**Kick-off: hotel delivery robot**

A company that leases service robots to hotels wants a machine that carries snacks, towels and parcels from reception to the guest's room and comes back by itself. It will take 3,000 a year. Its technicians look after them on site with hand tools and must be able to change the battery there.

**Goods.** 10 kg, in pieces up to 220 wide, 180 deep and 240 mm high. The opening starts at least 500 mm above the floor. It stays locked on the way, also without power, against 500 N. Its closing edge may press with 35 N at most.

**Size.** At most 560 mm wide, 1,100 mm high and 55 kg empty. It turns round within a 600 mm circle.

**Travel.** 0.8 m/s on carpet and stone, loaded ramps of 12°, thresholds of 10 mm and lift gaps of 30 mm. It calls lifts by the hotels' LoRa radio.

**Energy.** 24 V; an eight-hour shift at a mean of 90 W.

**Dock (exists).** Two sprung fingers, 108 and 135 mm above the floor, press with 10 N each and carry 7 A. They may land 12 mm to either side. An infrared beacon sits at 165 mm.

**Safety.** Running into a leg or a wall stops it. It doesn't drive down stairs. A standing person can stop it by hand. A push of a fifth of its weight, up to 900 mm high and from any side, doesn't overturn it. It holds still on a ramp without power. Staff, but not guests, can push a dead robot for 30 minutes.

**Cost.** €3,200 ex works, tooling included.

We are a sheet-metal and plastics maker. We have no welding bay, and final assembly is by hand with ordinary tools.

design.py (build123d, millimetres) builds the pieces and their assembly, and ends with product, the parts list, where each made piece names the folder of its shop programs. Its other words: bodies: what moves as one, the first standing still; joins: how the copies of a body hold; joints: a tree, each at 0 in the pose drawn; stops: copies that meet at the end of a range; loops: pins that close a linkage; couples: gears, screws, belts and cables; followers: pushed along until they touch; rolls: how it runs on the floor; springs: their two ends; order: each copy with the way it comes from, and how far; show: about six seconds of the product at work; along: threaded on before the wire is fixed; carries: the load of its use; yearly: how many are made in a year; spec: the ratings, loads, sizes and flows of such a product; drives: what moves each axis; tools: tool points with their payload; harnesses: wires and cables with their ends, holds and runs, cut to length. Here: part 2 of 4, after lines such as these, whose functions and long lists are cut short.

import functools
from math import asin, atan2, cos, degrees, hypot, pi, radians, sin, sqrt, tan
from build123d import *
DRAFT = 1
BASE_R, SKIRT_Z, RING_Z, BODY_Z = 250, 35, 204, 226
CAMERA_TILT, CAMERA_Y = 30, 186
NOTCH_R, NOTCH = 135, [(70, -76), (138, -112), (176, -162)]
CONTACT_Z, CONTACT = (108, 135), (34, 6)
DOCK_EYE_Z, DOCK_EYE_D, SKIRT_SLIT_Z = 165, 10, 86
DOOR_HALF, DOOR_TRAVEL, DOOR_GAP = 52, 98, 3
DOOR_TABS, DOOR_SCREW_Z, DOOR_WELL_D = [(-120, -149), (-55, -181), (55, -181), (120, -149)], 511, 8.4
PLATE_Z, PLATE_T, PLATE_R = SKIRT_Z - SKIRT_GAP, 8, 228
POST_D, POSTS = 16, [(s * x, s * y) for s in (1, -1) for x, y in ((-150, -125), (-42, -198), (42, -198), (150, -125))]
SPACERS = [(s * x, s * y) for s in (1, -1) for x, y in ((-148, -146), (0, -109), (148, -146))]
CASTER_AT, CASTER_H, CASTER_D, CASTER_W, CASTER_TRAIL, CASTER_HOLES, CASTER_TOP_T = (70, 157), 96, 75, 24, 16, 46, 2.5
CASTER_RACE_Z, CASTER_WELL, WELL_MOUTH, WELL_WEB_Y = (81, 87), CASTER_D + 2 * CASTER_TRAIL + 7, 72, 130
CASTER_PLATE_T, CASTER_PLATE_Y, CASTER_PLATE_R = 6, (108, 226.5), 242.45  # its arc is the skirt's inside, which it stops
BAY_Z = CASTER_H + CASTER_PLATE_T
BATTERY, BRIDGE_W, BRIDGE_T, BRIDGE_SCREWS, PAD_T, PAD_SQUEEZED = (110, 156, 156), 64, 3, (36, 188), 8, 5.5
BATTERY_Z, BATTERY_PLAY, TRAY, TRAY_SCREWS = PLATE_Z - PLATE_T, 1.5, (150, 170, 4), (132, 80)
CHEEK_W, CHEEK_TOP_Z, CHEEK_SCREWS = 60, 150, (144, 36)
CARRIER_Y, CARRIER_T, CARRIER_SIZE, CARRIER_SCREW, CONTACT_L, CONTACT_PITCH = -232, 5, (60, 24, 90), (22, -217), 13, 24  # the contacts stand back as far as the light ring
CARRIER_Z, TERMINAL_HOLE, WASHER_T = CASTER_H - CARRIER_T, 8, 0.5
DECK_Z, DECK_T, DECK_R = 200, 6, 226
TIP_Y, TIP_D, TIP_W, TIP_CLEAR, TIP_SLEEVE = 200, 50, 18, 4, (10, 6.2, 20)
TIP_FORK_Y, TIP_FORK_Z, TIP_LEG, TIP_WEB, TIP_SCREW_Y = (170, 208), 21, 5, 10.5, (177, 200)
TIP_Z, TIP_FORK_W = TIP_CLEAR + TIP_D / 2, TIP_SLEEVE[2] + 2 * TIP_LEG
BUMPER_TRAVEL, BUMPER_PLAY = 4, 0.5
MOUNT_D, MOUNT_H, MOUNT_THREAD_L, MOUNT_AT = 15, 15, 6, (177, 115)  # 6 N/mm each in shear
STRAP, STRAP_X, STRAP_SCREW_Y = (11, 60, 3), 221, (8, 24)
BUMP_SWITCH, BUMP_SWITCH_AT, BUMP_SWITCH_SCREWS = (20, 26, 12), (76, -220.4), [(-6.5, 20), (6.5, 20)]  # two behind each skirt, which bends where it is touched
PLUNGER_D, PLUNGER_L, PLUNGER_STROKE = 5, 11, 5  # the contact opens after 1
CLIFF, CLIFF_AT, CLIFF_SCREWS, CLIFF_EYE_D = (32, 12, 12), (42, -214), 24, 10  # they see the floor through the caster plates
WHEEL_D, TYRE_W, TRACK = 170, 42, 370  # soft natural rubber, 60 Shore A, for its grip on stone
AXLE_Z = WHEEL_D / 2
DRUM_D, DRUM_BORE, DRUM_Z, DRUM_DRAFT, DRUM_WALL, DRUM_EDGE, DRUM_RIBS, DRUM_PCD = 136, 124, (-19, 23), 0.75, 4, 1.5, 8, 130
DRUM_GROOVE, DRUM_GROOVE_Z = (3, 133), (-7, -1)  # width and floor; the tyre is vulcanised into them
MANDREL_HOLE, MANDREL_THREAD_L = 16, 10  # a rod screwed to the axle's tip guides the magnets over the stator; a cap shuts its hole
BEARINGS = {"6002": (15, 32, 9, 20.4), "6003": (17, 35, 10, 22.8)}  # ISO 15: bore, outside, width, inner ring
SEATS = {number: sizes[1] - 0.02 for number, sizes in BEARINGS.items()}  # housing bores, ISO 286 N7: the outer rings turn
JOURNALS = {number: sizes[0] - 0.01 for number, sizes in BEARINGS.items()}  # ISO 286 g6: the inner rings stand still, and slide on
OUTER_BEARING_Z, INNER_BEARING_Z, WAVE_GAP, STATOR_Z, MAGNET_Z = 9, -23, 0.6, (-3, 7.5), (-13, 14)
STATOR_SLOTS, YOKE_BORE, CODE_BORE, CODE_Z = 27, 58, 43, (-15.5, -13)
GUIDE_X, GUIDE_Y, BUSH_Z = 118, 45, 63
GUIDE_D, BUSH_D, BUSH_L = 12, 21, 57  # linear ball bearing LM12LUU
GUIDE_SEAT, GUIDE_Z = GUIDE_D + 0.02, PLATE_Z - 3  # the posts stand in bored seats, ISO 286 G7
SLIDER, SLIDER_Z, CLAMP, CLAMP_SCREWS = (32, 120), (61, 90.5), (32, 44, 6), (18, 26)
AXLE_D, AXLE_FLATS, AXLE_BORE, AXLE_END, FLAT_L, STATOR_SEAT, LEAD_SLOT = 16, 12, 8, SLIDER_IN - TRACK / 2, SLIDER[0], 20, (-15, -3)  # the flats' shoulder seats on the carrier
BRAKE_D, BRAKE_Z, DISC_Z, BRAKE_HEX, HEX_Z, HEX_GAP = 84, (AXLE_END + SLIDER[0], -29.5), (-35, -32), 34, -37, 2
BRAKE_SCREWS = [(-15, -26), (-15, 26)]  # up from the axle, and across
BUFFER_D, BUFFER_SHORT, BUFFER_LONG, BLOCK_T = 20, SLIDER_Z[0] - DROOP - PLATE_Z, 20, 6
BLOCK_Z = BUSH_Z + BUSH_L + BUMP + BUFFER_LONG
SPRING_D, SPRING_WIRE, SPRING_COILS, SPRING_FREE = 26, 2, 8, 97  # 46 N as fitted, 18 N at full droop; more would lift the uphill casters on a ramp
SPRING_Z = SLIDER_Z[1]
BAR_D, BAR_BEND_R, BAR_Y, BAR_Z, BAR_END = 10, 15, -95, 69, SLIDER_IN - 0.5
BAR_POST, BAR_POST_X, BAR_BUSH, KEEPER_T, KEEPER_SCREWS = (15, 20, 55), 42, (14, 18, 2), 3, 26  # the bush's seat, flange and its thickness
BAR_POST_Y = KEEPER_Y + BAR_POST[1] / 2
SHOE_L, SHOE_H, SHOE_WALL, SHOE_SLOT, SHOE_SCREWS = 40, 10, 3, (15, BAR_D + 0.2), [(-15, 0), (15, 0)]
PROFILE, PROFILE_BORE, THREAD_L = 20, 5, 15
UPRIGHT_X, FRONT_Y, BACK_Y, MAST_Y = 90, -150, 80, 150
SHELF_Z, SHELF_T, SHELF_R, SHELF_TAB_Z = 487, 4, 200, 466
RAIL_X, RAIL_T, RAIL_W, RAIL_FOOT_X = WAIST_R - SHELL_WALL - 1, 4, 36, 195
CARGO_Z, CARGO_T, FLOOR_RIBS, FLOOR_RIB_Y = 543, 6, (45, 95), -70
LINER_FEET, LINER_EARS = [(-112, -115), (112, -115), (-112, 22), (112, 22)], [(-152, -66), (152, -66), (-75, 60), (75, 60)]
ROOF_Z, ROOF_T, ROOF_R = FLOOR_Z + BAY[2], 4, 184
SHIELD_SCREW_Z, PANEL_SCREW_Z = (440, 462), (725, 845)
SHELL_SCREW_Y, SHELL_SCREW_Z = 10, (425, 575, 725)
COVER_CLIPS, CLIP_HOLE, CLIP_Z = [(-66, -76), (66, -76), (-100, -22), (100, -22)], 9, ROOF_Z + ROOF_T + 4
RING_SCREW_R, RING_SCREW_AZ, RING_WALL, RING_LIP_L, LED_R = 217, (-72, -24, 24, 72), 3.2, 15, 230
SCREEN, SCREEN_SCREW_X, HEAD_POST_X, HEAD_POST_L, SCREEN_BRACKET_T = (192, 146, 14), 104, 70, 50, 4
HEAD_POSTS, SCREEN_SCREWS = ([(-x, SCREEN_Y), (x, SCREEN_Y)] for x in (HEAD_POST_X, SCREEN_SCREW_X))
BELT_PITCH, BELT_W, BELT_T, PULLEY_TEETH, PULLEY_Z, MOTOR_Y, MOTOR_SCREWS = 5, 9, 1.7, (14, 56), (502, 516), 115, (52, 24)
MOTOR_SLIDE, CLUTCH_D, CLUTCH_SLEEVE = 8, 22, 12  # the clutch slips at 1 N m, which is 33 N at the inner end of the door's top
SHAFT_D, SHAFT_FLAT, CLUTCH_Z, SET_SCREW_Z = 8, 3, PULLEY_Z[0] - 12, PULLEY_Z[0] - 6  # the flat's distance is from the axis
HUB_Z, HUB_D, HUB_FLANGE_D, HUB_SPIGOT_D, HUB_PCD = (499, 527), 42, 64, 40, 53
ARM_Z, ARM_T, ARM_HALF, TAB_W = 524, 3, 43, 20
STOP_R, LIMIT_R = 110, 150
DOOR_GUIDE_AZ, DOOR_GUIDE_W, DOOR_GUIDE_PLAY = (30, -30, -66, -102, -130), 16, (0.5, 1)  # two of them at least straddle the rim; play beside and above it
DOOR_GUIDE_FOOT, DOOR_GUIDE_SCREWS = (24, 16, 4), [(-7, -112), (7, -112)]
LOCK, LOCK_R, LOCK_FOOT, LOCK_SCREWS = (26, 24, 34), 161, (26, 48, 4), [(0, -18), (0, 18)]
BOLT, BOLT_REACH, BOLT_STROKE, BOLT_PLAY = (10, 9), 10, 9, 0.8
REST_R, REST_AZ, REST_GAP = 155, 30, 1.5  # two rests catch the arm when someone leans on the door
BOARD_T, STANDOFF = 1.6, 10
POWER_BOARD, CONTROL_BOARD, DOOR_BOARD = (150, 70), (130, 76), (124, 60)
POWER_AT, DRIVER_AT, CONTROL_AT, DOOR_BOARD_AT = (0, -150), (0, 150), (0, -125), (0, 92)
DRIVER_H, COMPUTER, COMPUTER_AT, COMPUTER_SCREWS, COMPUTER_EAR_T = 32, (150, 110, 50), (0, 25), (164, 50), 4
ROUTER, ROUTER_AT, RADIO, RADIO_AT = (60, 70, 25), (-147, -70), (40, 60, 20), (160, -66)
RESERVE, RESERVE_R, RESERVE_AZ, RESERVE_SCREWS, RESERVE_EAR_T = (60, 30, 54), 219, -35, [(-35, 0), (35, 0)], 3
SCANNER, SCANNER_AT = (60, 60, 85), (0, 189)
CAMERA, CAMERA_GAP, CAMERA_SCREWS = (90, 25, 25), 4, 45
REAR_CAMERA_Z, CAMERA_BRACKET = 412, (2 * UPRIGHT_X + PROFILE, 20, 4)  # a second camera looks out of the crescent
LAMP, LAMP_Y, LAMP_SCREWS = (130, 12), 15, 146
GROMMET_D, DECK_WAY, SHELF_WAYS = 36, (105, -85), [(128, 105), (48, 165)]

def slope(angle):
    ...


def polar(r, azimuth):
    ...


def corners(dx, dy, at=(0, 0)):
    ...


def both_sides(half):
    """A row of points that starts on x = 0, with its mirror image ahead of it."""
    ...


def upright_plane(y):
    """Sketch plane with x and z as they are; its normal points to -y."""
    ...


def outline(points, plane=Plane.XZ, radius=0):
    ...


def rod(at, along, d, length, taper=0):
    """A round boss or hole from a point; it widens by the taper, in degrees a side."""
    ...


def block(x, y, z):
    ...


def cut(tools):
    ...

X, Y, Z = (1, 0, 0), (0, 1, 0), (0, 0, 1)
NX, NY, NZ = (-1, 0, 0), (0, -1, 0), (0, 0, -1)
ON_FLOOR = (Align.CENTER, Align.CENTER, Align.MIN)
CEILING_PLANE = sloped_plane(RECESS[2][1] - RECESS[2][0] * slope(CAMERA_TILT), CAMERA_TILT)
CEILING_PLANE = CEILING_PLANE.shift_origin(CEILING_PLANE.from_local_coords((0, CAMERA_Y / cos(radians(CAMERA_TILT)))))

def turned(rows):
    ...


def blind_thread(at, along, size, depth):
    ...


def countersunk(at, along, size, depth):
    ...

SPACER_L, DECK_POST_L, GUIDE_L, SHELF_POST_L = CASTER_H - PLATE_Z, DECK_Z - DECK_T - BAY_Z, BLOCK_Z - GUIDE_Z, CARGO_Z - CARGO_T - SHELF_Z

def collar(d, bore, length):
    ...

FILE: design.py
def axle_rows():
    """The 6003 is located by the collar; the 6002 floats on its wave washer."""
    inner, outer, seat = JOURNALS["6003"], JOURNALS["6002"], STATOR_SEAT + 0.04
    shoulder, step, tip = INNER_BEARING_Z + BEARINGS["6003"][2], OUTER_BEARING_Z - WAVE_GAP, OUTER_BEARING_Z + BEARINGS["6002"][2]
    return [(0, AXLE_END), (AXLE_D, AXLE_END, 0.5), (AXLE_D, INNER_BEARING_Z - 5), (inner, INNER_BEARING_Z - 4), (inner, shoulder), (22, shoulder), (22, STATOR_Z[0]),
            (seat, STATOR_Z[0]), (seat, step, 0.5), (outer, step), (outer, tip, 0.5), (0, tip)]


AXLE_BORE_L = LEAD_SLOT[1] - 2 - AXLE_END


def make_axle():
    with BuildPart() as axle:
        add(turned(axle_rows()))
        cut([rod((0, 0, AXLE_END), Z, AXLE_BORE, AXLE_BORE_L), rod((0, 0, AXLE_END + AXLE_BORE_L), Z, AXLE_BORE, 1.4, -70)])
        cut(blind_thread((0, 0, axle_rows()[-1][1]), NZ, 6, MANDREL_THREAD_L))
        with BuildSketch(Plane.YZ):  # the leads sweep out through this slot
            with Locations((0, sum(LEAD_SLOT) / 2)):
                SlotOverall(LEAD_SLOT[1] - LEAD_SLOT[0], AXLE_BORE, rotation=90)
        extrude(amount=AXLE_D, mode=Mode.SUBTRACT)
        cut([block(sorted((s * AXLE_FLATS / 2, s * 10)), (-10, 10), (AXLE_END, AXLE_END + FLAT_L)) for s in (-1, 1)])
    return axle.part


def drum_d(z):
    return DRUM_D - 2 * (z - DRUM_Z[0]) * slope(DRUM_DRAFT)


STOCK = 0.5  # on the die castings' turned faces
DRUM_SCREWS = [polar(DRUM_PCD / 2, 60 * k) for k in range(6)]
HUB_SCREWS = [polar(HUB_PCD / 2, 90 * k) for k in range(4)]


def drum_casting():
    mouth, floor, seat = DRUM_Z[0] - STOCK, DRUM_Z[1] - DRUM_WALL, BEARINGS["6002"][1]
    bottom, boss = OUTER_BEARING_Z + BEARINGS["6002"][2], OUTER_BEARING_Z
    with BuildPart() as casting:
        add(turned([(MANDREL_HOLE, DRUM_Z[1]), (drum_d(DRUM_Z[1]), DRUM_Z[1], DRUM_EDGE), (drum_d(mouth), mouth), (DRUM_BORE - 0.6, mouth), (DRUM_BORE - 1.8, floor, 1.5),
                    (seat + 10, floor, 1.5), (seat + 9, boss), (seat - 0.8, boss), (seat - 1.6, bottom - STOCK), (seat - 5, bottom - STOCK), (seat - 5.4, bottom + 2), (MANDREL_HOLE + 0.1, bottom + 2)]))
        for k in range(DRUM_RIBS):
            with BuildSketch(Plane((0, 0, floor), x_dir=(*polar(1, 360 * k / DRUM_RIBS), 0), z_dir=(*polar(1, 360 * k / DRUM_RIBS + 90), 0)).offset(seat / 2 + 3)):
                Trapezoid(3.4, 4, 86, align=(Align.CENTER, Align.MIN))
            extrude(amount=DRUM_BORE / 2 - seat / 2 - 2)
    return casting.part


def drum_bores():
    """What the lathe takes out: the magnet ring's seat and the bearing's."""
    seat, width = SEATS["6002"], BEARINGS["6002"][2]
    return ([(DRUM_BORE + 1, DRUM_Z[0]), (DRUM_BORE, DRUM_Z[0] + 0.5), (DRUM_BORE, MAGNET_Z[1]), (DRUM_BORE - 4, MAGNET_Z[1])],
            [(seat + 1, OUTER_BEARING_Z), (seat, OUTER_BEARING_Z + 0.5), (seat, OUTER_BEARING_Z + width), (seat - 7, OUTER_BEARING_Z + width)])


def drum_grooves():
    return [ring(DRUM_D + 2, DRUM_GROOVE[1], DRUM_GROOVE[0], z) for z in DRUM_GROOVE_Z]


def make_drum():
    with BuildPart() as drum:
        add(drum_casting())
        split(bisect_by=Plane.XY.offset(DRUM_Z[0]), keep=Keep.TOP)
        cut([turned(rows + [(rows[-1][0], rows[0][1])]) for rows in drum_bores()] + drum_grooves())
        cut([tool for x, y in DRUM_SCREWS for tool in blind_thread((x, y, DRUM_Z[0]), Z, 3, 8)])
    return drum.part


HUB_COVER_Z, SPIGOT_D, SPIGOT_L, CODE_PILOT = DRUM_Z[0] - DRUM_WALL, DRUM_BORE - 0.06, 3, CODE_BORE - 0.04


def hub_cover(stock):
    """With stock, the casting. A turned pilot centres the code ring, and a hexagon drives the brake's disc."""
    seat, width, face, back = SEATS["6003"], BEARINGS["6003"][2], DRUM_Z[0], HUB_COVER_Z
    boss, lead_in = INNER_BEARING_Z + width, () if stock else (0.5,)
    with BuildPart() as cover:
        add(turned([(seat - 8, back - 3), (seat + 8, back - 3), (seat + 10, back), (DRUM_D - 0.4, back), (DRUM_D, face), *([(DRUM_D, face + stock)] if stock else []),
                    (SPIGOT_D + 2.4 * stock, face + stock), (SPIGOT_D + 1.6 * stock, face + SPIGOT_L, *lead_in), (SPIGOT_D - 6, face + SPIGOT_L), (SPIGOT_D - 7, face),
                    (CODE_BORE + 5, face), (CODE_BORE + 4, CODE_Z[0]), *([(CODE_BORE + 3.9, CODE_Z[0] + stock)] if stock else []),
                    (CODE_PILOT + 2.4 * stock, CODE_Z[0] + stock), (CODE_PILOT + 1.6 * stock, boss, *lead_in),
                    (seat - 1.6 * stock, boss, *lead_in), (seat - 3.2 * stock, INNER_BEARING_Z + stock), (seat - 7.6, INNER_BEARING_Z + stock)]))
        with BuildSketch(Plane.XY.offset(back - 3)):
            RegularPolygon(BRAKE_HEX / 2, 6, major_radius=False)
        extrude(amount=HEX_Z - back + 3, taper=DRUM_DRAFT)
        cut(rod((0, 0, back - 3), NZ, seat - 8, back - HEX_Z, -2))
    return cover.part


def make_hub_cover():
    with BuildPart() as cover:
        add(hub_cover(0))
        cut([rod((x, y, HUB_COVER_Z), Z, 3.4, DRUM_WALL) for x, y in DRUM_SCREWS])
    return cover.part


def make_tyre():
    """Vulcanised onto the drum and into its grooves."""
    with BuildPart() as tyre:
        with BuildSketch(Plane.XZ) as section:
            low, high = DRUM_Z[0], DRUM_Z[0] + TYRE_W
            add(outline([(drum_d(low) / 2, low), (WHEEL_D / 2, low), (WHEEL_D / 2, high), (drum_d(high) / 2 - DRUM_EDGE, high), (drum_d(high - DRUM_EDGE) / 2, high - DRUM_EDGE)], Plane.XY))
            fillet(section.vertices().group_by(Axis.X)[-1], 8)
            with Locations(*[(WHEEL_D / 2, low + TYRE_W * k / 3) for k in (1, 2)]):
                Circle(1.5, mode=Mode.SUBTRACT)
        revolve(axis=Axis.Z)
        add(drum_grooves())
    return tyre.part


def make_suspension_spring():
    return ring(SPRING_D, SPRING_D - 2 * SPRING_WIRE, BLOCK_Z - SPRING_Z)


# ================================================================ Anti-roll bar
BAR_TIP = 2 * BAR_D
BAR_ARM_X = BAR_END - BAR_TIP - BAR_BEND_R


def make_roll_bar():
    with BuildPart() as bar:
        with BuildLine() as path:
            FilletPolyline((-BAR_END, -BAR_Y), (-BAR_ARM_X, -BAR_Y), (-BAR_ARM_X, 0), (BAR_ARM_X, 0), (BAR_ARM_X, -BAR_Y), (BAR_END, -BAR_Y), radius=BAR_BEND_R)
        with BuildSketch(Plane((-BAR_END, -BAR_Y, 0), z_dir=X)):
            Circle(BAR_D / 2)
        sweep(path=path.line)
        chamfer(bar.faces().filter_by(GeomType.PLANE).edges(), 0.5)
    return bar.part


BAR_POSTS = [(s * BAR_POST_X, BAR_POST_Y) for s in (-1, 1)]
BAR_SLOT_AT = (BAR_Y - BAR_POST_Y, BAR_Z - PLATE_Z)
KEEPER_HOLES = [(0, s * KEEPER_SCREWS / 2) for s in (-1, 1)]


def make_bar_post():
    """The flanks of its slot take the bar's load, up and down; the keeper only shuts the slot."""
    (y, z), face = BAR_SLOT_AT, -BAR_POST[1] / 2
    with BuildPart() as post:
        Box(*BAR_POST, align=ON_FLOOR)
        with BuildSketch(Plane.YZ):
            SlotCenterPoint((face, z), (y, z), BAR_BUSH[0])
        extrude(amount=BAR_POST[0], both=True, mode=Mode.SUBTRACT)
        cut(blind_thread((0, 0, 0), Z, 6, THREAD_L) + [tool for _, up in KEEPER_HOLES for tool in blind_thread((0, face, z + up), Y, 4, SHOE_THREAD_L)])
    return post.part


def make_bar_keeper():
    with BuildPart() as keeper:
        with BuildSketch():
            RectangleRounded(BAR_POST[0] - 1, KEEPER_SCREWS + 12, 3)
            holes(4.5, KEEPER_HOLES)
        extrude(amount=KEEPER_T)
    return keeper.part


def make_bar_shoe():
    """The bar's tip slides in its slot as the carrier rises and falls."""
    length, width = (size + 2 * SHOE_WALL for size in SHOE_SLOT)
    with BuildPart() as shoe:
        with BuildSketch():
            RectangleRounded(SHOE_L, width + 1, 4)
            holes(4.5, SHOE_SCREWS)
        extrude(amount=SHOE_WALL)
        with BuildSketch():
            SlotOverall(length, width)
        extrude(amount=SHOE_H, taper=DRAFT)
        with BuildSketch():
            SlotOverall(*SHOE_SLOT)
        extrude(amount=SHOE_H, mode=Mode.SUBTRACT)
        chamfer(shoe.faces().sort_by(Axis.Z)[-1].inner_wires()[0].edges(), 0.6)
    return shoe.part


# ================================================================ Milled and sawn pieces
AXLE_SLOT, CLAMP_THREAD_L, SHOE_THREAD_L = AXLE_D + 0.2, 12, 9
BUSH_SEAT, BUSH_SHOULDER = BUSH_D + 0.05, 17  # the bearings line up on their posts while the retaining compound sets


def make_wheel_carrier():
    with BuildPart() as carrier:
        with BuildSketch(Plane.XY.offset(SLIDER_Z[0])):
            Rectangle(*SLIDER)
            holes(BUSH_SHOULDER, [(0, -GUIDE_Y), (0, GUIDE_Y)])
        extrude(amount=SLIDER_Z[1] - SLIDER_Z[0])
        cut([rod((0, s * GUIDE_Y, BUSH_Z), Z, BUSH_SEAT, BUSH_L) for s in (-1, 1)])
        chamfer(carrier.edges().filter_by(GeomType.CIRCLE).group_by(Axis.Z)[-1], 0.5)
        cut(block((-20, 20), (-AXLE_SLOT / 2, AXLE_SLOT / 2), (AXLE_Z - AXLE_FLATS / 2, SLIDER_Z[1])))
        cut([tool for x, y in corners(*CLAMP_SCREWS) for tool in blind_thread((x, y, SLIDER_Z[1]), NZ, 5, CLAMP_THREAD_L)])
        cut([tool for y, _ in SHOE_SCREWS for tool in blind_thread((-SLIDER[0] / 2, y, BAR_Z), X, 4, SHOE_THREAD_L)])
        cut([tool for up, y in BRAKE_SCREWS for tool in countersunk((-SLIDER[0] / 2, y, AXLE_Z + up), X, 5, SLIDER[0])])
    return carrier.part


def tip_fork_section():
    """An extruded channel, as x and z."""
    inside, under = TIP_SLEEVE[2] / 2, CASTER_H - TIP_WEB
    half = [(inside - 3, under), (inside, under - 3), (inside, TIP_FORK_Z + 0.5), (inside + 0.5, TIP_FORK_Z), (TIP_FORK_W / 2, TIP_FORK_Z), (TIP_FORK_W / 2, CASTER_H)]
    return half + [(-x, z) for x, z in half[::-1]]


TIP_SCREWS = [(0, -y) for y in TIP_SCREW_Y]


def make_tip_fork():
    with BuildPart() as fork:
        extrude(outline(tip_fork_section(), upright_plane(-TIP_FORK_Y[0])), amount=TIP_FORK_Y[1] - TIP_FORK_Y[0], dir=NY)
        cut([rod((-TIP_FORK_W / 2, -TIP_Y, TIP_Z), X, TIP_SLEEVE[1], TIP_FORK_W)] + [rod((x, y, CASTER_H), NZ, 6.6, TIP_WEB) for x, y in TIP_SCREWS])
    return fork.part


def profile_section():
    """20 x 20 profile with a 6 mm T-slot in two sides."""
    quarter = [(4.5, 3), (6.5, 6.5), (8, 6.5), (8, 3), (10, 3), (10, 9.4), (9.4, 10)]
    half = [(x, -y) for x, y in quarter[::-1]] + quarter
    return half + [(-x, -y) for x, y in half]


def column(low, high, cross_holes, cross_threads=()):
    with BuildPart() as part:
        extrude(outline(profile_section(), Plane.XY.offset(low)), amount=high - low, dir=Z)
        cut([rod((0, 0, low), Z, PROFILE_BORE, high - low), rod((0, 0, low), Z, 6, THREAD_L), rod((0, 0, high), NZ, 6, THREAD_L)])
        cut([rod((0, -PROFILE / 2, z), Y, 4.5, PROFILE) for z in cross_holes] + [rod((0, -PROFILE / 2, z), Y, 4, PROFILE) for z in cross_threads])
    return part.part


UPRIGHT, MAST = (DECK_Z, SHELF_Z - SHELF_T, SHIELD_SCREW_Z, [REAR_CAMERA_Z]), (SHELF_Z, ROOF_Z, PANEL_SCREW_Z)


def make_upright():
    return column(*UPRIGHT)


def make_mast():
    return column(*MAST)


CONTACT_SCREWS = [(s * CONTACT_PITCH / 2, z) for z in CONTACT_Z for s in (-1, 1)]
CARRIER_SCREWS = [(s * CARRIER_SCREW[0], CARRIER_SCREW[1]) for s in (-1, 1)]


def make_contact_carrier():
    width, foot, height = CARRIER_SIZE
    with BuildPart() as carrier:
        with BuildSketch(Plane.YZ):
            with Locations((CARRIER_Y, CARRIER_Z)):
                Rectangle(foot, CARRIER_T, align=Align.MIN)
                Rectangle(CARRIER_T, height, align=Align.MIN)
        extrude(amount=width / 2, both=True)
        cut([rod((x, CARRIER_Y, z), Y, 3.4, CARRIER_T) for x, z in CONTACT_SCREWS] + [rod((x, y, CARRIER_Z), Z, 4.5, CARRIER_T) for x, y in CARRIER_SCREWS])
        cut([rod((0, CARRIER_Y, z), Y, TERMINAL_HOLE, CARRIER_T) for z in CONTACT_Z])  # the terminals pass free: no plastic lies in the joint that carries the current
        cut(rod((0, CARRIER_Y, DOCK_EYE_Z), Y, DOCK_EYE_D, CARRIER_T))
    return carrier.part


def make_charging_contact():
    with BuildPart() as contact:
        Box(CONTACT[0], CONTACT_L, CONTACT[1], align=(Align.CENTER, Align.MAX, Align.CENTER))
        cut([tool for s in (-1, 0, 1) for tool in blind_thread((s * CONTACT_PITCH / 2, 0, 0), NY, 3, 7)])
    return contact.part


# ================================================================ Sheet pieces; holes of 3, 4, 5 and 6 are tapped
def holes(d, points):
    if points:
        with Locations(*points):
            Circle(d / 2, mode=Mode.SUBTRACT)


def bent_strip(path, t, width, plane):
    """A strip along a path on its middle plane, bent at an inside radius of one thickness."""
    with BuildPart() as strip:
        with BuildSketch(plane):
            with BuildLine() as line:
                FilletPolyline(*path, radius=1.5 * t)
            trace(line.edges(), line_width=t)
        extrude(amount=width / 2, both=True)
    return strip.part


def board_holes(size, at=(0, 0)):
    return corners(size[0] - 10, size[1] - 10, at)


def spots(seat, points):
    """Where a seated part's holes fall on its plate."""
    return [tuple((seat * Pos(x, y)).position)[:2] for x, y in points]


def unit_holes(size, at=(0, 0)):
    return corners(size[0] - 16, size[1] - 16, at)


CASTERS = corners(2 * CASTER_AT[0], 2 * CASTER_AT[1])
GUIDES = corners(2 * GUIDE_X, 2 * GUIDE_Y)
UPRIGHTS = [(s * UPRIGHT_X, y) for y in (FRONT_Y, BACK_Y) for s in (-1, 1)]
MASTS = [(s * UPRIGHT_X, MAST_Y) for s in (-1, 1)]
MOUNTS = corners(2 * MOUNT_AT[0], 2 * MOUNT_AT[1])
STRAP_SCREWS = [p for y in STRAP_SCREW_Y for p in corners(2 * STRAP_X, 2 * y)]
CLIFF_EYES = [(s * CLIFF_AT[0], CLIFF_AT[1]) for s in (-1, 1)]
BUMP_POINTS = [(s * BUMP_SWITCH_AT[0], BUMP_SWITCH_AT[1]) for s in (-1, 1)]
GUARD_SCREWS = [p for at in BUMP_POINTS for p in spots(Pos(*at), BUMP_SWITCH_SCREWS)] + [(x + s * CLIFF_SCREWS / 2, y) for x, y in CLIFF_EYES for s in (-1, 1)]
RESERVE_SEAT = Rot(0, 0, RESERVE_AZ) * Pos(0, -RESERVE_R, BAY_Z)
RING_SCREWS = [polar(RING_SCREW_R, a + turn) for turn in (0, 180) for a in RING_SCREW_AZ]
RAIL_SCREWS = corners(2 * RAIL_FOOT_X, 2 * SHELL_SCREW_Y)
DECK_UNITS = [(SCANNER, SCANNER_AT), (ROUTER, ROUTER_AT), (RADIO, RADIO_AT)]
BUFFER_AZ = ARM_HALF + degrees(asin(BUFFER_D / 2 / STOP_R))
DOOR_STOPS = [polar(STOP_R, BUFFER_AZ), polar(STOP_R, -BUFFER_AZ - DOOR_TRAVEL)]
CARGO_POSTS = DOOR_STOPS + [(40, 110), (150, -45)]
DOOR_RESTS = [polar(REST_R, s * REST_AZ) for s in (-1, 1)]
LIMIT_SWITCHES = [polar(LIMIT_R, ARM_HALF - 4), polar(LIMIT_R, 4 - ARM_HALF - DOOR_TRAVEL)]
DOOR_GUIDES = [Rot(0, 0, a) * Pos(0, 0, ROOF_Z + ROOF_T) for a in DOOR_GUIDE_AZ]
LOCK_SEAT = Rot(0, 0, -ARM_HALF - 90) * Pos(LOCK_R, -BOLT_PLAY - BOLT[1] / 2, SHELF_Z)  # its y points at the shut arm's edge


def make_bottom_plate(bored=True):
    with BuildPart() as plate:
        with BuildSketch(Plane.XY.offset(PLATE_Z)):
            Circle(PLATE_R)
            with PolarLocations(TRACK / 2 + 24, 2):
                RectangleRounded(104, WHEEL_D - 2, 6, mode=Mode.SUBTRACT)
            with PolarLocations(TRACK / 2, 2):  # room for the brakes at full droop
                RectangleRounded(2 * (2 - BRAKE_Z[0]), 62, 3, mode=Mode.SUBTRACT)
            RectangleRounded(BATTERY[0] + 2 * BATTERY_PLAY, BATTERY[1] + 2 * BATTERY_PLAY, 4, mode=Mode.SUBTRACT)  # the battery comes out downward
            holes(CASTER_WELL, CASTERS)
            for x, y in CASTERS:  # the wells open through the rim
                with Locations(Location((x, y), degrees(atan2(y, x)))):
                    Rectangle(CASTER_WELL, WELL_MOUTH, align=(Align.MIN, Align.CENTER), mode=Mode.SUBTRACT)
            with PolarLocations(WELL_WEB_Y, 2, 90):  # and into each other, for the tip wheels and the cliff sensors' view
                Rectangle(PLATE_R, 2 * CASTER_AT[0], align=(Align.MIN, Align.CENTER), mode=Mode.SUBTRACT)
            holes(6.6, SPACERS + GUIDES + BAR_POSTS)
            holes(4.5, MOUNTS)
            holes(6, [(-GUIDE_X, 0), (GUIDE_X, 0)])
            holes(5, corners(*BRIDGE_SCREWS) + corners(*CHEEK_SCREWS))
            holes(4, corners(*TRAY_SCREWS))
        extrude(amount=-PLATE_T)
        if bored:
            cut([tool for x, y in GUIDES for tool in (rod((x, y, GUIDE_Z), Z, GUIDE_SEAT, PLATE_T), rod((x, y, PLATE_Z - 0.25), Z, GUIDE_SEAT, 1, 45))])
    return plate.part


def make_battery_tray(drilled=True):
    with BuildPart() as tray:
        with BuildSketch():
            RectangleRounded(*TRAY[:2], 8)
        extrude(amount=TRAY[2])
        if drilled:
            cut([tool for x, y in corners(*TRAY_SCREWS) for tool in countersunk((x, y, 0), Z, 4, TRAY[2])])
    return tray.part


def make_caster_plate():
    with BuildPart() as plate:
        with BuildSketch(Plane.XY.offset(CASTER_H)) as plan:
            with Locations((0, BUMPER_TRAVEL)):
                Circle(CASTER_PLATE_R)
            with Locations((0, -CASTER_PLATE_Y[0])):
                Rectangle(330, CASTER_PLATE_Y[1] - CASTER_PLATE_Y[0], align=(Align.CENTER, Align.MAX), mode=Mode.INTERSECT)
            fillet(plan.vertices(), 8)
            with Locations(SPACERS[1]):
                Circle(POST_D / 2 + 1)
            with Locations((0, -CASTER_PLATE_Y[1])):  # the release switch's leads pass here, and move with the skirt
                RectangleRounded(26, 26, 5, mode=Mode.SUBTRACT)
            holes(CLIFF_EYE_D, CLIFF_EYES)
            holes(6.6, POSTS[:4] + SPACERS[:3])
            holes(6, TIP_SCREWS)
            holes(5, [p for at in CASTERS[:2] for p in corners(CASTER_HOLES, CASTER_HOLES, at)])
            holes(4, CARRIER_SCREWS)
            holes(3, board_holes(POWER_BOARD, POWER_AT) + GUARD_SCREWS + spots(RESERVE_SEAT, RESERVE_SCREWS))
        extrude(amount=CASTER_PLATE_T)
    return plate.part


def make_axle_clamp():
    with BuildPart() as clamp:
        with BuildSketch():
            RectangleRounded(*CLAMP[:2], 3)
            holes(5.5, corners(*CLAMP_SCREWS))
        extrude(amount=CLAMP[2])
    return clamp.part


def make_upper_block():
    with BuildPart() as bar:
        with BuildSketch():
            RectangleRounded(*SLIDER, 8)
            holes(6.6, [(0, -GUIDE_Y), (0, GUIDE_Y)])  # tightened last, when the carrier has lined the posts up
        extrude(amount=BLOCK_T)
    return bar.part


def make_skirt_strap():
    with BuildPart() as strap:
        with BuildSketch():
            RectangleRounded(*STRAP[:2], 3)
            holes(4.5, [(0, s * y) for y in STRAP_SCREW_Y for s in (-1, 1)])
        extrude(amount=STRAP[2])
    return strap.part


def make_battery_bridge():
    foot, top = PLATE_Z + BRIDGE_T / 2, BATTERY_Z + BATTERY[2] + PAD_SQUEEZED + BRIDGE_T / 2
    leg, toe = BATTERY[1] / 2 + BATTERY_PLAY + BRIDGE_T / 2, BRIDGE_SCREWS[1] / 2 + 6
    with BuildPart() as bridge:
        add(bent_strip([(-toe, foot), (-leg, foot), (-leg, top), (leg, top), (leg, foot), (toe, foot)], BRIDGE_T, BRIDGE_W, Plane.YZ))
        cut([rod((x, y, PLATE_Z), Z, 5.5, BRIDGE_T) for x, y in corners(*BRIDGE_SCREWS)])
    return bridge.part


def make_battery_cheek():
    """Guides the battery sideways on its way in and out."""
    foot, leg, toe = PLATE_Z + BRIDGE_T / 2, BATTERY[0] / 2 + BATTERY_PLAY + BRIDGE_T / 2, CHEEK_SCREWS[0] / 2 + 7
    with BuildPart() as cheek:
        add(bent_strip([(toe, foot), (leg, foot), (leg, CHEEK_TOP_Z)], BRIDGE_T, CHEEK_W, Plane.XZ))
        cut([rod((x, y, PLATE_Z), Z, 5.5, BRIDGE_T) for x, y in corners(*CHEEK_SCREWS)[1::2]])
    return cheek.part


def make_camera_bracket():
    with BuildPart() as bracket:
        with BuildSketch():
            RectangleRounded(*CAMERA_BRACKET[:2], 3)
            holes(4.5, [(-UPRIGHT_X, 0), (UPRIGHT_X, 0)])
            holes(3.4, [(-CAMERA_SCREWS / 2, 0), (CAMERA_SCREWS / 2, 0)])
        extrude(amount=CAMERA_BRACKET[2])
    return bracket.part


BATTERY_PAD, SCREEN_PAD = (BRIDGE_W - 4, BATTERY[1] - 20, PAD_T), (120, 12, 12)


def pad(size):
    with BuildPart() as part:
        with BuildSketch():
            RectangleRounded(*size[:2], 2)
        extrude(amount=size[2])
    return part.part


def make_battery_pad():
    return pad(BATTERY_PAD)


def make_screen_pad():
    return pad(SCREEN_PAD)


def make_deck():
    with BuildPart() as deck:
        with BuildSketch(Plane.XY.offset(DECK_Z)):
            Circle(DECK_R)
            holes(GROMMET_D, [DECK_WAY])
            holes(6.6, POSTS + UPRIGHTS)
            holes(4, RING_SCREWS + RAIL_SCREWS + corners(*COMPUTER_SCREWS, COMPUTER_AT))
            holes(3.4, [p for size, at in DECK_UNITS for p in unit_holes(size, at)])
            holes(3, board_holes(CONTROL_BOARD, CONTROL_AT))
            with Locations((0, -58)), GridLocations(14, 0, 9, 1):
                SlotOverall(40, 7, rotation=90, mode=Mode.SUBTRACT)  # air rises from the skirt's vent
        extrude(amount=-DECK_T)
    return deck.part


def make_side_rail():
    x, z = RAIL_X - RAIL_T / 2, DECK_Z + RAIL_T / 2
    with BuildPart() as rail:
        add(bent_strip([(RAIL_FOOT_X - 9, z), (x, z), (x, SHELL_SCREW_Z[-1] + 15)], RAIL_T, RAIL_W, Plane.XZ))
        cut([rod((RAIL_FOOT_X, s * SHELL_SCREW_Y, DECK_Z), Z, 4.5, RAIL_T) for s in (-1, 1)])
        cut([rod((RAIL_X, s * SHELL_SCREW_Y, h), NX, 4, RAIL_T) for s in (-1, 1) for h in SHELL_SCREW_Z] + [rod((RAIL_X, 0, SHELF_TAB_Z), NX, 4, RAIL_T)])
    return rail.part

def make_drive_shelf():
    x, z = RAIL_X - RAIL_T - SHELF_T / 2, SHELF_Z - SHELF_T / 2
    with BuildPart() as shelf:
        with BuildSketch(Plane.XY.offset(SHELF_Z)):
            Circle(SHELF_R)
            holes(100, [(0, -110), (-115, -20)])
            holes(GROMMET_D, SHELF_WAYS)
            with Locations((0, MOTOR_Y)):
                SlotCenterToCenter(MOTOR_SLIDE, 27, rotation=90, mode=Mode.SUBTRACT)  # the motor comes out with its pulley on
            holes(12.4, LIMIT_SWITCHES)
            holes(6.6, UPRIGHTS + MASTS + CARGO_POSTS + DOOR_RESTS + [(0, 0)])
            holes(4, spots(LOCK_SEAT, LOCK_SCREWS))
            with Locations(*corners(*MOTOR_SCREWS, (0, MOTOR_Y))):
                SlotCenterToCenter(MOTOR_SLIDE, 4.5, rotation=90, mode=Mode.SUBTRACT)  # the motor slides in to take the belt, and out to tension it
        extrude(amount=-SHELF_T)
        for s in (-1, 1):
            add(bent_strip([(s * (SHELF_R - 5), z), (s * x, z), (s * x, SHELF_TAB_Z - 9)], SHELF_T, RAIL_W, Plane.XZ))
        cut(rod((-BASE_R, 0, SHELF_TAB_Z), X, 4.5, 2 * BASE_R))
    return shelf.part


def make_door_arm():
    (near, near_y), (far, far_y), z = DOOR_TABS[2], DOOR_TABS[3], ARM_Z + ARM_T / 2
    tip = far + TAB_W / 2
    with BuildPart() as arm:
        with BuildSketch(Plane.XY.offset(ARM_Z)):
            rim = [(0, 0), (tip, -tip / slope(ARM_HALF)), (far - TAB_W / 2, -tip / slope(ARM_HALF)), (far - TAB_W, -tip / slope(ARM_HALF)), (near + TAB_W / 2, near_y + 10)]
            add(outline(both_sides(rim)[::-1], Plane.XY))
            Circle(HUB_FLANGE_D / 2 + 4)
            cut(outline([(0, -40), (-72, -125), (0, -152), (72, -125)], Plane.XY, 10))
            holes(HUB_SPIGOT_D, [(0, 0)])
            holes(4.5, HUB_SCREWS)
        extrude(amount=ARM_T)
        for x, y in DOOR_TABS:
            add(bent_strip([(y + 10, z), (y + ARM_T / 2, z), (y + ARM_T / 2, DOOR_SCREW_Z - 8)], ARM_T, TAB_W, Plane.YZ.offset(x)))
            cut(rod((x, y, DOOR_SCREW_Z), Y, 4, ARM_T))
    return arm.part


def make_cargo_shelf():
    with BuildPart() as shelf:
        with BuildSketch(Plane.XY.offset(CARGO_Z)):
            half = [(70, -172), (132, -130), (164, -60), (164, 46), (72, 46), (72, 126)]
            add(outline(half + [(-x, y) for x, y in half[::-1]], Plane.XY, 8))
            holes(6.6, CARGO_POSTS + [(0, 0)])
            holes(4, LINER_FEET)
            holes(3, board_holes(DOOR_BOARD, DOOR_BOARD_AT))
        extrude(amount=-CARGO_T)
    return shelf.part


CAMERA_BACK = CEILING_PLANE.offset(CAMERA_GAP + CAMERA[2])


def make_roof():
    """Shuts the compartment, and carries the door's guides, lamp, top cover and, on a bent tongue, the camera."""
    z, tip = ROOF_Z + ROOF_T / 2, CAMERA_BACK.from_local_coords((0, 9, ROOF_T / 2))
    knee = tip.Y - (tip.Z - z) / slope(CAMERA_TILT)
    with BuildPart() as roof:
        with BuildSketch(Plane.XY.offset(ROOF_Z)):
            Circle(ROOF_R)
            cut(outline(both_sides([(0, NOTCH[0][1]), *NOTCH, (NOTCH[-1][0], -260)])[::-1], Plane.XY))
            Circle(NOTCH_R - 3)
            with Locations(*MASTS):
                RectangleRounded(PROFILE + 2, PROFILE + 2, 3)
            with Locations((0, knee + 44)):
                RectangleRounded(2 * UPRIGHT_X - PROFILE - 4, 100, 4, mode=Mode.SUBTRACT)
            with Locations((0, LAMP_Y)):
                SlotOverall(LAMP[0] + 1, LAMP[1] + 1, mode=Mode.SUBTRACT)
            holes(6.6, MASTS)
            holes(CLIP_HOLE, COVER_CLIPS)
            holes(4.5, LINER_EARS + HEAD_POSTS)
            holes(3, [(-LAMP_SCREWS / 2, LAMP_Y), (LAMP_SCREWS / 2, LAMP_Y)] + [p for seat in DOOR_GUIDES for p in spots(seat, DOOR_GUIDE_SCREWS)])
        extrude(amount=ROOF_T)
        add(bent_strip([(knee - 10, z), (knee, z), (tip.Y, tip.Z)], ROOF_T, CAMERA_SCREWS + 17, Plane.YZ))
        cut([rod(CAMERA_BACK.from_local_coords((s * CAMERA_SCREWS / 2, 0)), CAMERA_BACK.z_dir, 3.4, ROOF_T) for s in (-1, 1)])
    return roof.part


def make_screen_bracket():
    with BuildPart() as bracket:
        with BuildSketch():
            SlotCenterToCenter(2 * SCREEN_SCREW_X, 20)
            holes(4.5, [(-SCREEN_SCREW_X, 0), (SCREEN_SCREW_X, 0)])
            holes(4, [(-HEAD_POST_X, 0), (HEAD_POST_X, 0)])
        extrude(amount=SCREEN_BRACKET_T)
    return bracket.part


def bare_board(size):
    with BuildPart() as board:
        with BuildSketch():
            Rectangle(*size)
            holes(3.2, board_holes(size))
        extrude(amount=BOARD_T)
    return board.part


def make_power_board():
    return bare_board(POWER_BOARD)


def make_control_board():
    return bare_board(CONTROL_BOARD)


def make_door_board():
    return bare_board(DOOR_BOARD)


# ================================================================ Bought parts, to their outside sizes
def ring(d, bore, length, low=0):
    return turned([(bore, low), (d, low), (d, low + length), (bore, low + length)])


MOUTHS = {"RJ45": (11.9, 6.9, 13), "USB-A": (12.5, 5.1, 12), "USB-C": (8.4, 2.6, 6.5), "XT30": (10.6, 5.6, 6), "XT60": (13.6, 6.4, 8), "MR30": (12, 6, 6), "Micro-Fit 2x2": (7.3, 7.3, 6),
          **{f"JST XH {n}": (2.5 * n + 2.7, 6, 5) for n in (2, 4)}, **{f"JST PH {n}": (2 * n + 2.2, 5, 4.5) for n in (2, 4, 8)}}  # wide, high, deep
SOCKETS = {  # plug, mouth, way out and row of pins
    "Wheel driver": {"supply": ("XT30", (52, 20, DRIVER_H), Z, X), "bus": ("JST XH 4", (30, 20, DRIVER_H), Z, X),
                     **{f"motor {n}": ("MR30", (s * 52, -16, DRIVER_H), Z, X) for n, s in ((1, 1), (2, -1))},
                     **{f"encoder {n}": ("JST PH 8", (s * 30, -16, DRIVER_H), Z, X) for n, s in ((1, 1), (2, -1))}},
    "Computer": {"supply": ("Micro-Fit 2x2", (-35, -COMPUTER[1] / 2, 28), NY, X), "router": ("RJ45", (-COMPUTER[0] / 2, 10, 20), NX, Y), "camera": ("USB-A", (COMPUTER[0] / 2, -36, 20), X, Y),
                 "screen": ("RJ45", (COMPUTER[0] / 2, -8, 20), X, Y), "scanner": ("RJ45", (COMPUTER[0] / 2, 20, 20), X, Y), "rear camera": ("USB-A", (0, -COMPUTER[1] / 2, 28), NY, X)},
    "Battery": {"power": ("XT60", (45, -BATTERY[1] / 2, 136), NY, Z), "data": ("JST PH 2", (-45, -BATTERY[1] / 2, 136), NY, Z)},
    "Router": {"supply": ("JST XH 2", (ROUTER[0] / 2, 0, 12), X, Y), "data": ("RJ45", (0, ROUTER[1] / 2, 12), Y, X)},
    "Lift radio": {"port": ("JST PH 4", (0, -RADIO[1] / 2, 12), NY, X)},
    "Laser scanner": {"supply": ("JST XH 2", (-SCANNER[0] / 2, 0, 20), NX, Y), "data": ("RJ45", (SCANNER[0] / 2, 0, 20), X, Y)},
    "Depth camera": {"data": ("USB-C", (24, -CAMERA[1] / 2, -CAMERA[2] / 2), NY, X)},
    "Touchscreen": {"supply": ("JST XH 2", (-45, 45, -SCREEN[2]), NZ, X), "data": ("RJ45", (55, 45, -SCREEN[2]), NZ, X), "microphones": ("JST PH 4", (0, -55, -SCREEN[2]), NZ, X),
                    **{f"speaker {n}": ("JST PH 2", (s * 75, -55, -SCREEN[2]), NZ, Y) for n, s in ((1, -1), (2, 1))}},
}


def sockets(unit):
    return [Plane(at, x_dir=row, z_dir=out).location * Box(*MOUTHS[plug], align=(Align.CENTER, Align.CENTER, Align.MAX), mode=Mode.PRIVATE) for plug, at, out, row in SOCKETS[unit].values()]


def ball_row(race, width, play):
    return [(race + 2 * play + rise, width / 2 + s * (1.5 + play)) for s, rise in ((-1, 0), (-1, 3), (1, 3), (1, 0))]


def make_inner_ring(number="6002"):
    bore, _, width, race = BEARINGS[number]
    return turned([(bore, 0), (race, 0), *ball_row(race, width, 0), (race, width), (bore, width)])


def make_outer_ring(number="6002"):
    _, outside, width, race = BEARINGS[number]
    return turned([(race + 0.2, 0), *ball_row(race, width, 0.1), (race + 0.2, width), (outside, width, 0.3), (outside, 0, 0.3)])


def make_stator():
    with BuildPart() as stator:
        add(turned([(STATOR_SEAT, STATOR_Z[0]), (30, STATOR_Z[0]), (30, -1), (YOKE_BORE, -1), (YOKE_BORE, -10), (72, -10), (72, 10), (YOKE_BORE, 10), (YOKE_BORE, 3),
                    (30, 3), (30, STATOR_Z[1]), (STATOR_SEAT, STATOR_Z[1])]))
        with BuildSketch():
            Circle(55.5)
            Circle(52.5, mode=Mode.SUBTRACT)
            with PolarLocations(54, STATOR_SLOTS, start_angle=180 / STATOR_SLOTS):
                Rectangle(6, 2, mode=Mode.SUBTRACT)
        extrude(amount=10, both=True)
        with PolarLocations(44, STATOR_SLOTS):
            Box(18, 7, 27)  # a wound tooth
    return stator.part


def make_magnet_ring():
    with BuildPart() as rotor:
        add(ring(DRUM_BORE - 0.06, 117, MAGNET_Z[1] - MAGNET_Z[0], MAGNET_Z[0]))
        with PolarLocations(57.5, 30):
            Box(3, 10.5, 22)
    return rotor.part


def make_wheel_encoder():
    """A spigot centres it in the stator. Its Hall sensors reach into every third slot, which clocks it, and read the rotor's own magnets:
    the code ring only counts, and needs no timing."""
    with BuildPart() as encoder:
        add(turned([(48, -11.6), (68, -11.6), (68, -10), (YOKE_BORE - 0.1, -10), (YOKE_BORE - 0.1, -8, 0.3), (55, -8), (55, -10), (48, -10)]))
        leg = outline([(33, -11.6), (52, -11.6), (52, -5), (49, -5), (49, -10.6), (33, -10.6)])
        for slot in (-3, 0, 3):
            extrude(Rot(0, 0, 180 + 360 * slot / STATOR_SLOTS) * leg, amount=0.5, both=True)
    return encoder.part


def make_code_ring():
    return ring(62, CODE_BORE, CODE_Z[1] - CODE_Z[0], CODE_Z[0])


def make_wave_washer():
    wave = [(4.5 * k, OUTER_BEARING_Z - WAVE_GAP - 0.1 if k % 2 else OUTER_BEARING_Z - 0.15) for k in range(-3, 4)]
    with BuildPart() as washer:
        extrude(outline(wave + [(x, z + 0.25) for x, z in wave[::-1]]), amount=12, both=True)
        add(ring(20.4, 15.4, 4, OUTER_BEARING_Z - 2), mode=Mode.INTERSECT)
    return washer.part


def make_hub_cap():
    face, plug = DRUM_Z[1], MANDREL_HOLE + 0.4
    return turned([(0, face - 3), (plug, face - 3, 0.5), (plug, face), (plug + 4, face), (plug + 4, face + 1.5, 0.5), (0, face + 1.5)])


DISC_D = BRAKE_D - 12


def make_brake_magnet():
    """Coil, springs, armature and pressure plate; the disc runs in the gap between the last two."""
    (back, front), gap, bore = BRAKE_Z, (DISC_Z[0] - 0.1, DISC_Z[1] + 0.1), BRAKE_HEX + 8
    with BuildPart() as magnet:
        add(turned([(AXLE_D + 0.3, back), (BRAKE_D, back, 1), (BRAKE_D, front, 1), (bore, front), (bore, gap[1]), (DISC_D + 2, gap[1]), (DISC_D + 2, gap[0]), (bore, gap[0]),
                    (bore, HEX_Z - HEX_GAP), (AXLE_D + 0.3, HEX_Z - HEX_GAP, 0.5)]))
        cut([rod((x, y, back), Z, 5, 10) for x, y in BRAKE_SCREWS])
    return magnet.part


def make_brake_disc():
    with BuildPart() as disc:
        with BuildSketch(Plane.XY.offset(DISC_Z[0])):
            Circle(DISC_D / 2)
            RegularPolygon(BRAKE_HEX / 2, 6, major_radius=False, mode=Mode.SUBTRACT)
        extrude(amount=DISC_Z[1] - DISC_Z[0])
    return disc.part


def make_lock_nut():
    with BuildPart() as nut:
        add([make_nut(6, 10, 5.2), turned([(6, 5.2), (9.4, 5.2), (9.4, 7, 0.7), (6, 7)])])
    return nut.part


def make_bar_bearing():
    (seat, flange, t), inside = BAR_BUSH, BAR_POST[0] / 2 + 0.1
    end = [(seat, inside), (flange, inside), (flange, inside + t - 0.2), (BAR_D + 0.1, inside + t - 0.2)]
    with BuildPart() as half:
        revolve(outline([(x, d / 2) for d, x in end] + [(-x, d / 2) for d, x in end[::-1]], Plane.XY), Axis.X, 180)
    return half.part


def make_tip_sleeve():
    return ring(*TIP_SLEEVE, -TIP_SLEEVE[2] / 2)


def make_tip_wheel():
    half = [(TIP_SLEEVE[0] + 0.1, TIP_SLEEVE[2] / 2 - 0.2), (18, TIP_SLEEVE[2] / 2 - 0.2), (18, 6), (TIP_D - 16, 6), (TIP_D - 14, TIP_W / 2), (TIP_D, TIP_W / 2)]
    with BuildPart() as wheel:
        add(turned([(d, -z) for d, z in half] + half[::-1]))
        fillet(wheel.edges().filter_by(GeomType.CIRCLE).group_by(SortBy.RADIUS)[-1], 4)
    return wheel.part


def make_mount_half():
    return turned([(0, MOUNT_THREAD_L), (4, MOUNT_THREAD_L), (4, 0), (MOUNT_D, 0), (MOUNT_D, MOUNT_H / 2), (0, MOUNT_H / 2)])


PLUNGER_COLLAR = (8, 3, 2)  # diameter, depth in the switch and length


def make_bumper_switch():
    (d, depth, length), z = PLUNGER_COLLAR, BUMP_SWITCH[2] / 2
    with BuildPart() as switch:
        Box(*BUMP_SWITCH, align=(Align.CENTER, Align.MIN, Align.MIN))
        cut([rod((0, 0, z), Y, PLUNGER_D + 0.1, BUMP_SWITCH[1] - 2), rod((0, depth, z), Y, d + 0.2, length + PLUNGER_STROKE)])
        cut([rod((x, y, 0), Z, 3.4, BUMP_SWITCH[2]) for x, y in BUMP_SWITCH_SCREWS])
    return switch.part


def make_switch_plunger():
    (d, depth, length), z = PLUNGER_COLLAR, BUMP_SWITCH[2] / 2
    with BuildPart() as plunger:
        add([rod((0, -PLUNGER_L, z), Y, PLUNGER_D, PLUNGER_L + BUMP_SWITCH[1] - PLUNGER_STROKE - 3), rod((0, depth, z), Y, d, length)])
        fillet(plunger.edges().sort_by(Axis.Y)[0], 2)
    return plunger.part


def make_cliff_sensor():
    with BuildPart() as sensor:
        with BuildSketch():
            RectangleRounded(*CLIFF[:2], 2)
            holes(3.4, [(-CLIFF_SCREWS / 2, 0), (CLIFF_SCREWS / 2, 0)])
        extrude(amount=CLIFF[2])
        cut(rod((0, 0, 0), Z, CLIFF_EYE_D - 2, 0.6))
    return sensor.part


def make_linear_bearing():
    return collar(BUSH_D, GUIDE_D + 0.08, BUSH_L)  # the bore is its ball cage's


def make_stop_sleeve():
    return ring(BUFFER_D, POST_D - 0.4, SHELF_POST_L - 5)


def make_short_buffer():
    return turned([(0, -6), (6, -6), (6, 0), (BUFFER_D, 0), (BUFFER_D, BUFFER_SHORT), (0, BUFFER_SHORT)])


def make_long_buffer():
    return ring(BUFFER_D, GUIDE_D - 0.4, BUFFER_LONG)


def make_caster_top():
    low, high = CASTER_RACE_Z
    with BuildPart() as top:
        with BuildSketch(Plane.XY.offset(CASTER_H)):
            RectangleRounded(CASTER_HOLES + 12, CASTER_HOLES + 12, 5)
            holes(5.5, corners(CASTER_HOLES, CASTER_HOLES))
        extrude(amount=-CASTER_TOP_T)
        add(turned([(0, low - 3), (16, low - 3), (16, low - 0.05), (10, low - 0.05), (10, high), (40, high), (40, CASTER_H), (0, CASTER_H)]))
    return top.part


def make_caster_fork():
    (low, high), inside = CASTER_RACE_Z, CASTER_W / 2 + 1
    with BuildPart() as fork:
        cheek = [(12, low + 2), (-18, low + 2), (-CASTER_TRAIL - 9, CASTER_D / 2 - 8), (-CASTER_TRAIL + 6, CASTER_D / 2 - 8)]
        extrude(outline(cheek, Plane.YZ, 3), amount=inside + 2.5, both=True)
        cut(block((-inside, inside), (-50, 50), (0, low)))
        add(rod((0, 0, low), Z, 42, high - low))
        cut(rod((0, 0, low), Z, 10.1, high - low))
        add(rod((-inside - 3, -CASTER_TRAIL, CASTER_D / 2), X, 8, 2 * inside + 6))
    return fork.part


def make_caster_wheel():
    half = [(8.1, CASTER_W / 2 + 0.9), (18, CASTER_W / 2 + 0.9), (18, 9), (CASTER_D - 22, 9), (CASTER_D - 20, CASTER_W / 2), (CASTER_D, CASTER_W / 2)]
    with BuildPart() as wheel:
        add(turned([(d, -z) for d, z in half] + half[::-1]))
        fillet(wheel.edges().filter_by(GeomType.CIRCLE).group_by(SortBy.RADIUS)[-1], 6)
    return wheel.part


def pulley_r(teeth):
    return teeth * BELT_PITCH / (2 * pi) - 0.57


def pulley(teeth):
    r, (low, high) = pulley_r(teeth), PULLEY_Z
    with BuildPart() as part:
        with BuildSketch(Plane.XY.offset(low)):
            Circle(r)
            with PolarLocations(r - 0.55, teeth):
                Circle(1.6, mode=Mode.SUBTRACT)
        extrude(amount=high - low)
    return part.part


def make_door_pulley():
    """Without flanges, so that it drops into the belt; the motor's pulley guides the belt."""
    with BuildPart() as part:
        add(pulley(PULLEY_TEETH[1]))
        cut([rod((0, 0, PULLEY_Z[0]), Z, HUB_D, 20)] + [rod((x, y, PULLEY_Z[0]), Z, 4, 20) for x, y in HUB_SCREWS])
    return part.part


def make_door_motor_shaft():
    with BuildPart() as shaft:
        add([rod((0, 0, SHELF_Z - 20), Z, SHAFT_D, PULLEY_Z[1] - SHELF_Z + 20), rod((0, 0, SHELF_Z - 18), Z, 20, 8)])
        cut(block((-5, 5), (SHAFT_FLAT, 5), (CLUTCH_Z, PULLEY_Z[1])))
    return shaft.part


def make_motor_pulley():
    with BuildPart() as part:
        add([pulley(PULLEY_TEETH[0])] + [rod((0, 0, z), Z, 2 * pulley_r(PULLEY_TEETH[0]) + 5, 2) for z in (PULLEY_Z[0], PULLEY_Z[1] - 2)])
        cut(rod((0, 0, PULLEY_Z[0]), Z, CLUTCH_SLEEVE, 20))
    return part.part


def make_clutch_hub():
    """Its disc springs squeeze the pulley between two linings. It limits the door's pinch; the lock keeps the door shut."""
    low, high = PULLEY_Z
    with BuildPart() as hub:
        add(turned([(0, CLUTCH_Z), (CLUTCH_D, CLUTCH_Z, 0.5), (CLUTCH_D, low), (CLUTCH_SLEEVE, low), (CLUTCH_SLEEVE, high), (CLUTCH_D, high), (CLUTCH_D, high + 3, 0.5), (0, high + 3)]))
        with BuildSketch(Plane.XY.offset(SHELF_Z)):
            Circle(SHAFT_D / 2 + 0.015)
            with Locations((0, SHAFT_FLAT + 5.05)):
                Rectangle(10, 10, mode=Mode.SUBTRACT)
        extrude(amount=40, mode=Mode.SUBTRACT)
        cut(rod((0, 0, SET_SCREW_Z), Y, 4, CLUTCH_D))
    return hub.part


def make_set_screw():
    length = CLUTCH_D / 2 - SHAFT_FLAT
    with BuildPart() as screw:
        add(turned([(0, -length), (4, -length, 0.45), (4, 0), (0, 0)]))
        with BuildSketch():
            RegularPolygon(1, 6, major_radius=False)
        extrude(amount=-2.5, mode=Mode.SUBTRACT)
    return screw.part


MOTOR_TAIL = (-88, 8, SHELF_Z - SHELF_T - 17)


def make_door_motor():
    top = SHELF_Z - SHELF_T
    with BuildPart() as motor:
        with BuildSketch(Plane.XY.offset(top)):
            RectangleRounded(MOTOR_SCREWS[0] + 12, 40, 5)
        extrude(amount=-32)
        add(rod(MOTOR_TAIL, X, 31, 57))
        cut([rod((0, 0, SHELF_Z - 20.05), Z, 8.08, 30), rod((0, 0, SHELF_Z - 18.05), Z, 20.2, 8.1)] + [rod((x, y, top), NZ, 4, 8) for x, y in corners(*MOTOR_SCREWS)])
    return motor.part


def make_belt():
    small, large = (pulley_r(n) for n in PULLEY_TEETH)
    lean = asin((large - small) / MOTOR_Y)
    with BuildPart() as belt:
        with BuildSketch(Plane.XY.offset(sum(PULLEY_Z) / 2)):
            for more, mode in ((BELT_T, Mode.ADD), (0, Mode.SUBTRACT)):
                a, b = [((r + more) * cos(lean), y + (r + more) * sin(lean)) for r, y in ((large, 0), (small, MOTOR_Y))]
                with BuildLine():
                    Line(a, b)
                    ThreePointArc(b, (0, MOTOR_Y + small + more), (-b[0], b[1]))
                    Line((-b[0], b[1]), (-a[0], a[1]))
                    ThreePointArc((-a[0], a[1]), (0, -large - more), a)
                make_face(mode=mode)
        extrude(amount=BELT_W / 2, both=True)
    return belt.part


LIMIT_Z = (ARM_Z - 57, ARM_Z - 2)


def make_limit_switch():
    return turned([(0, LIMIT_Z[0]), (12, LIMIT_Z[0], 1), (12, LIMIT_Z[1], 0.5), (0, LIMIT_Z[1])])


def make_nut(size=12, across=18, height=6):
    with BuildPart() as nut:
        with BuildSketch():
            RegularPolygon(across / 2, 6, major_radius=False)
            holes(size, [(0, 0)])
        extrude(amount=height)
    return nut.part


ARMATURE = (16, 12, 6)  # diameter, height in the lock and length


def make_door_lock():
    """A solenoid draws the bolt down against its spring."""
    with BuildPart() as lock:
        with BuildSketch():
            RectangleRounded(*LOCK_FOOT[:2], 3)
            holes(4.5, LOCK_SCREWS)
        extrude(amount=LOCK_FOOT[2])
        Box(*LOCK, align=ON_FLOOR)
        cut(rod((0, 0, ARMATURE[1] - BOLT_STROKE), Z, ARMATURE[0] + 0.1, ARMATURE[2] + BOLT_STROKE))
        with Locations((0, 0, ARMATURE[1])):
            Box(BOLT[0] + 0.1, BOLT[1] + 0.1, LOCK[2], align=ON_FLOOR, mode=Mode.SUBTRACT)
    return lock.part


def make_lock_bolt():
    """Its square side stops the shut arm; the closing arm rides over its bevel."""
    (d, low, length), half, tip = ARMATURE, BOLT[1] / 2, LOCK[2] + BOLT_REACH
    with BuildPart() as bolt:
        extrude(outline([(-half, low), (half, low), (half, tip), (half - 1, tip), (-half, tip + 1 - BOLT[1])], Plane.YZ), amount=BOLT[0] / 2, both=True)
        add(rod((0, 0, low), Z, d, length))
    return bolt.part


def make_battery():
    with BuildPart() as pack:
        Box(*BATTERY, align=ON_FLOOR)
        fillet(pack.edges(), 4)
        cut([block((-32, 32), (-50, 50), (0, 15))] + sockets("Battery"))
        add(block((-10, 10), (-50, 50), (1, 3)))  # the pull strap lies in a recess underneath
    return pack.part


def make_reserve_pack():
    with BuildPart() as pack:
        with BuildSketch():
            RectangleRounded(2 * RESERVE_SCREWS[1][0] + 9, 14, 4)
            holes(3.4, RESERVE_SCREWS)
        extrude(amount=RESERVE_EAR_T)
        with BuildSketch(Plane.XY.offset(RESERVE_EAR_T)):
            RectangleRounded(*RESERVE[:2], 7)
        extrude(amount=RESERVE[2])
    return pack.part


def case(size, unit):
    """A bought unit's case, with four M3 threads underneath."""
    with BuildPart() as part:
        with BuildSketch():
            RectangleRounded(*size[:2], 4)
        extrude(amount=size[2])
        cut([rod((x, y, 0), Z, 3, 7) for x, y in unit_holes(size)] + sockets(unit))
    return part.part


def make_computer():
    with BuildPart() as computer:
        with BuildSketch():
            RectangleRounded(COMPUTER_SCREWS[0] + 12, COMPUTER_SCREWS[1] + 16, 4)
            holes(4.5, corners(*COMPUTER_SCREWS))
        extrude(amount=COMPUTER_EAR_T)
        with BuildSketch():
            RectangleRounded(*COMPUTER[:2], 4)
        extrude(amount=COMPUTER[2])
        cut(sockets("Computer"))
        with Locations((0, 0, COMPUTER[2])), GridLocations(10, 0, 13, 1):
            Box(6, COMPUTER[1], 20, mode=Mode.SUBTRACT)
    return computer.part


def make_router():
    with BuildPart() as router:
        add([case(ROUTER, "Router")] + [rod((x, -ROUTER[1] / 2 + 10, ROUTER[2]), Z, 10, 90, -1) for x in (-8, 20)])
    return router.part


def make_lift_radio():
    with BuildPart() as radio:
        add([case(RADIO, "Lift radio"), rod((-8, -RADIO[1] / 2 + 10, RADIO[2]), Z, 10, 110, -1)])
    return radio.part


def make_laser_scanner():
    with BuildPart() as scanner:
        add(case((*SCANNER[:2], 58), "Laser scanner"))
        add(turned([(0, 58), (56, 58), (52, SCANNER[2], 2), (0, SCANNER[2])]))
    return scanner.part


def make_wheel_driver():
    with BuildPart() as driver:
        with BuildSketch():
            RectangleRounded(*POWER_BOARD, 3)
            holes(3.4, board_holes(POWER_BOARD))
        extrude(amount=4)
        Box(POWER_BOARD[0] - 22, POWER_BOARD[1] - 2, DRIVER_H, align=ON_FLOOR)
        cut(sockets("Wheel driver"))
    return driver.part


def make_depth_camera():
    with BuildPart() as camera:
        with BuildSketch():
            SlotOverall(*CAMERA[:2])
        extrude(amount=-CAMERA[2])
        cut([rod((s * CAMERA_SCREWS / 2, 0, 0), NZ, 3, 7) for s in (-1, 1)] + [rod((x, 0, -CAMERA[2]), Z, 8, 0.6) for x in (-30, -15, 10, 30)])
        cut(sockets("Depth camera"))
    return camera.part
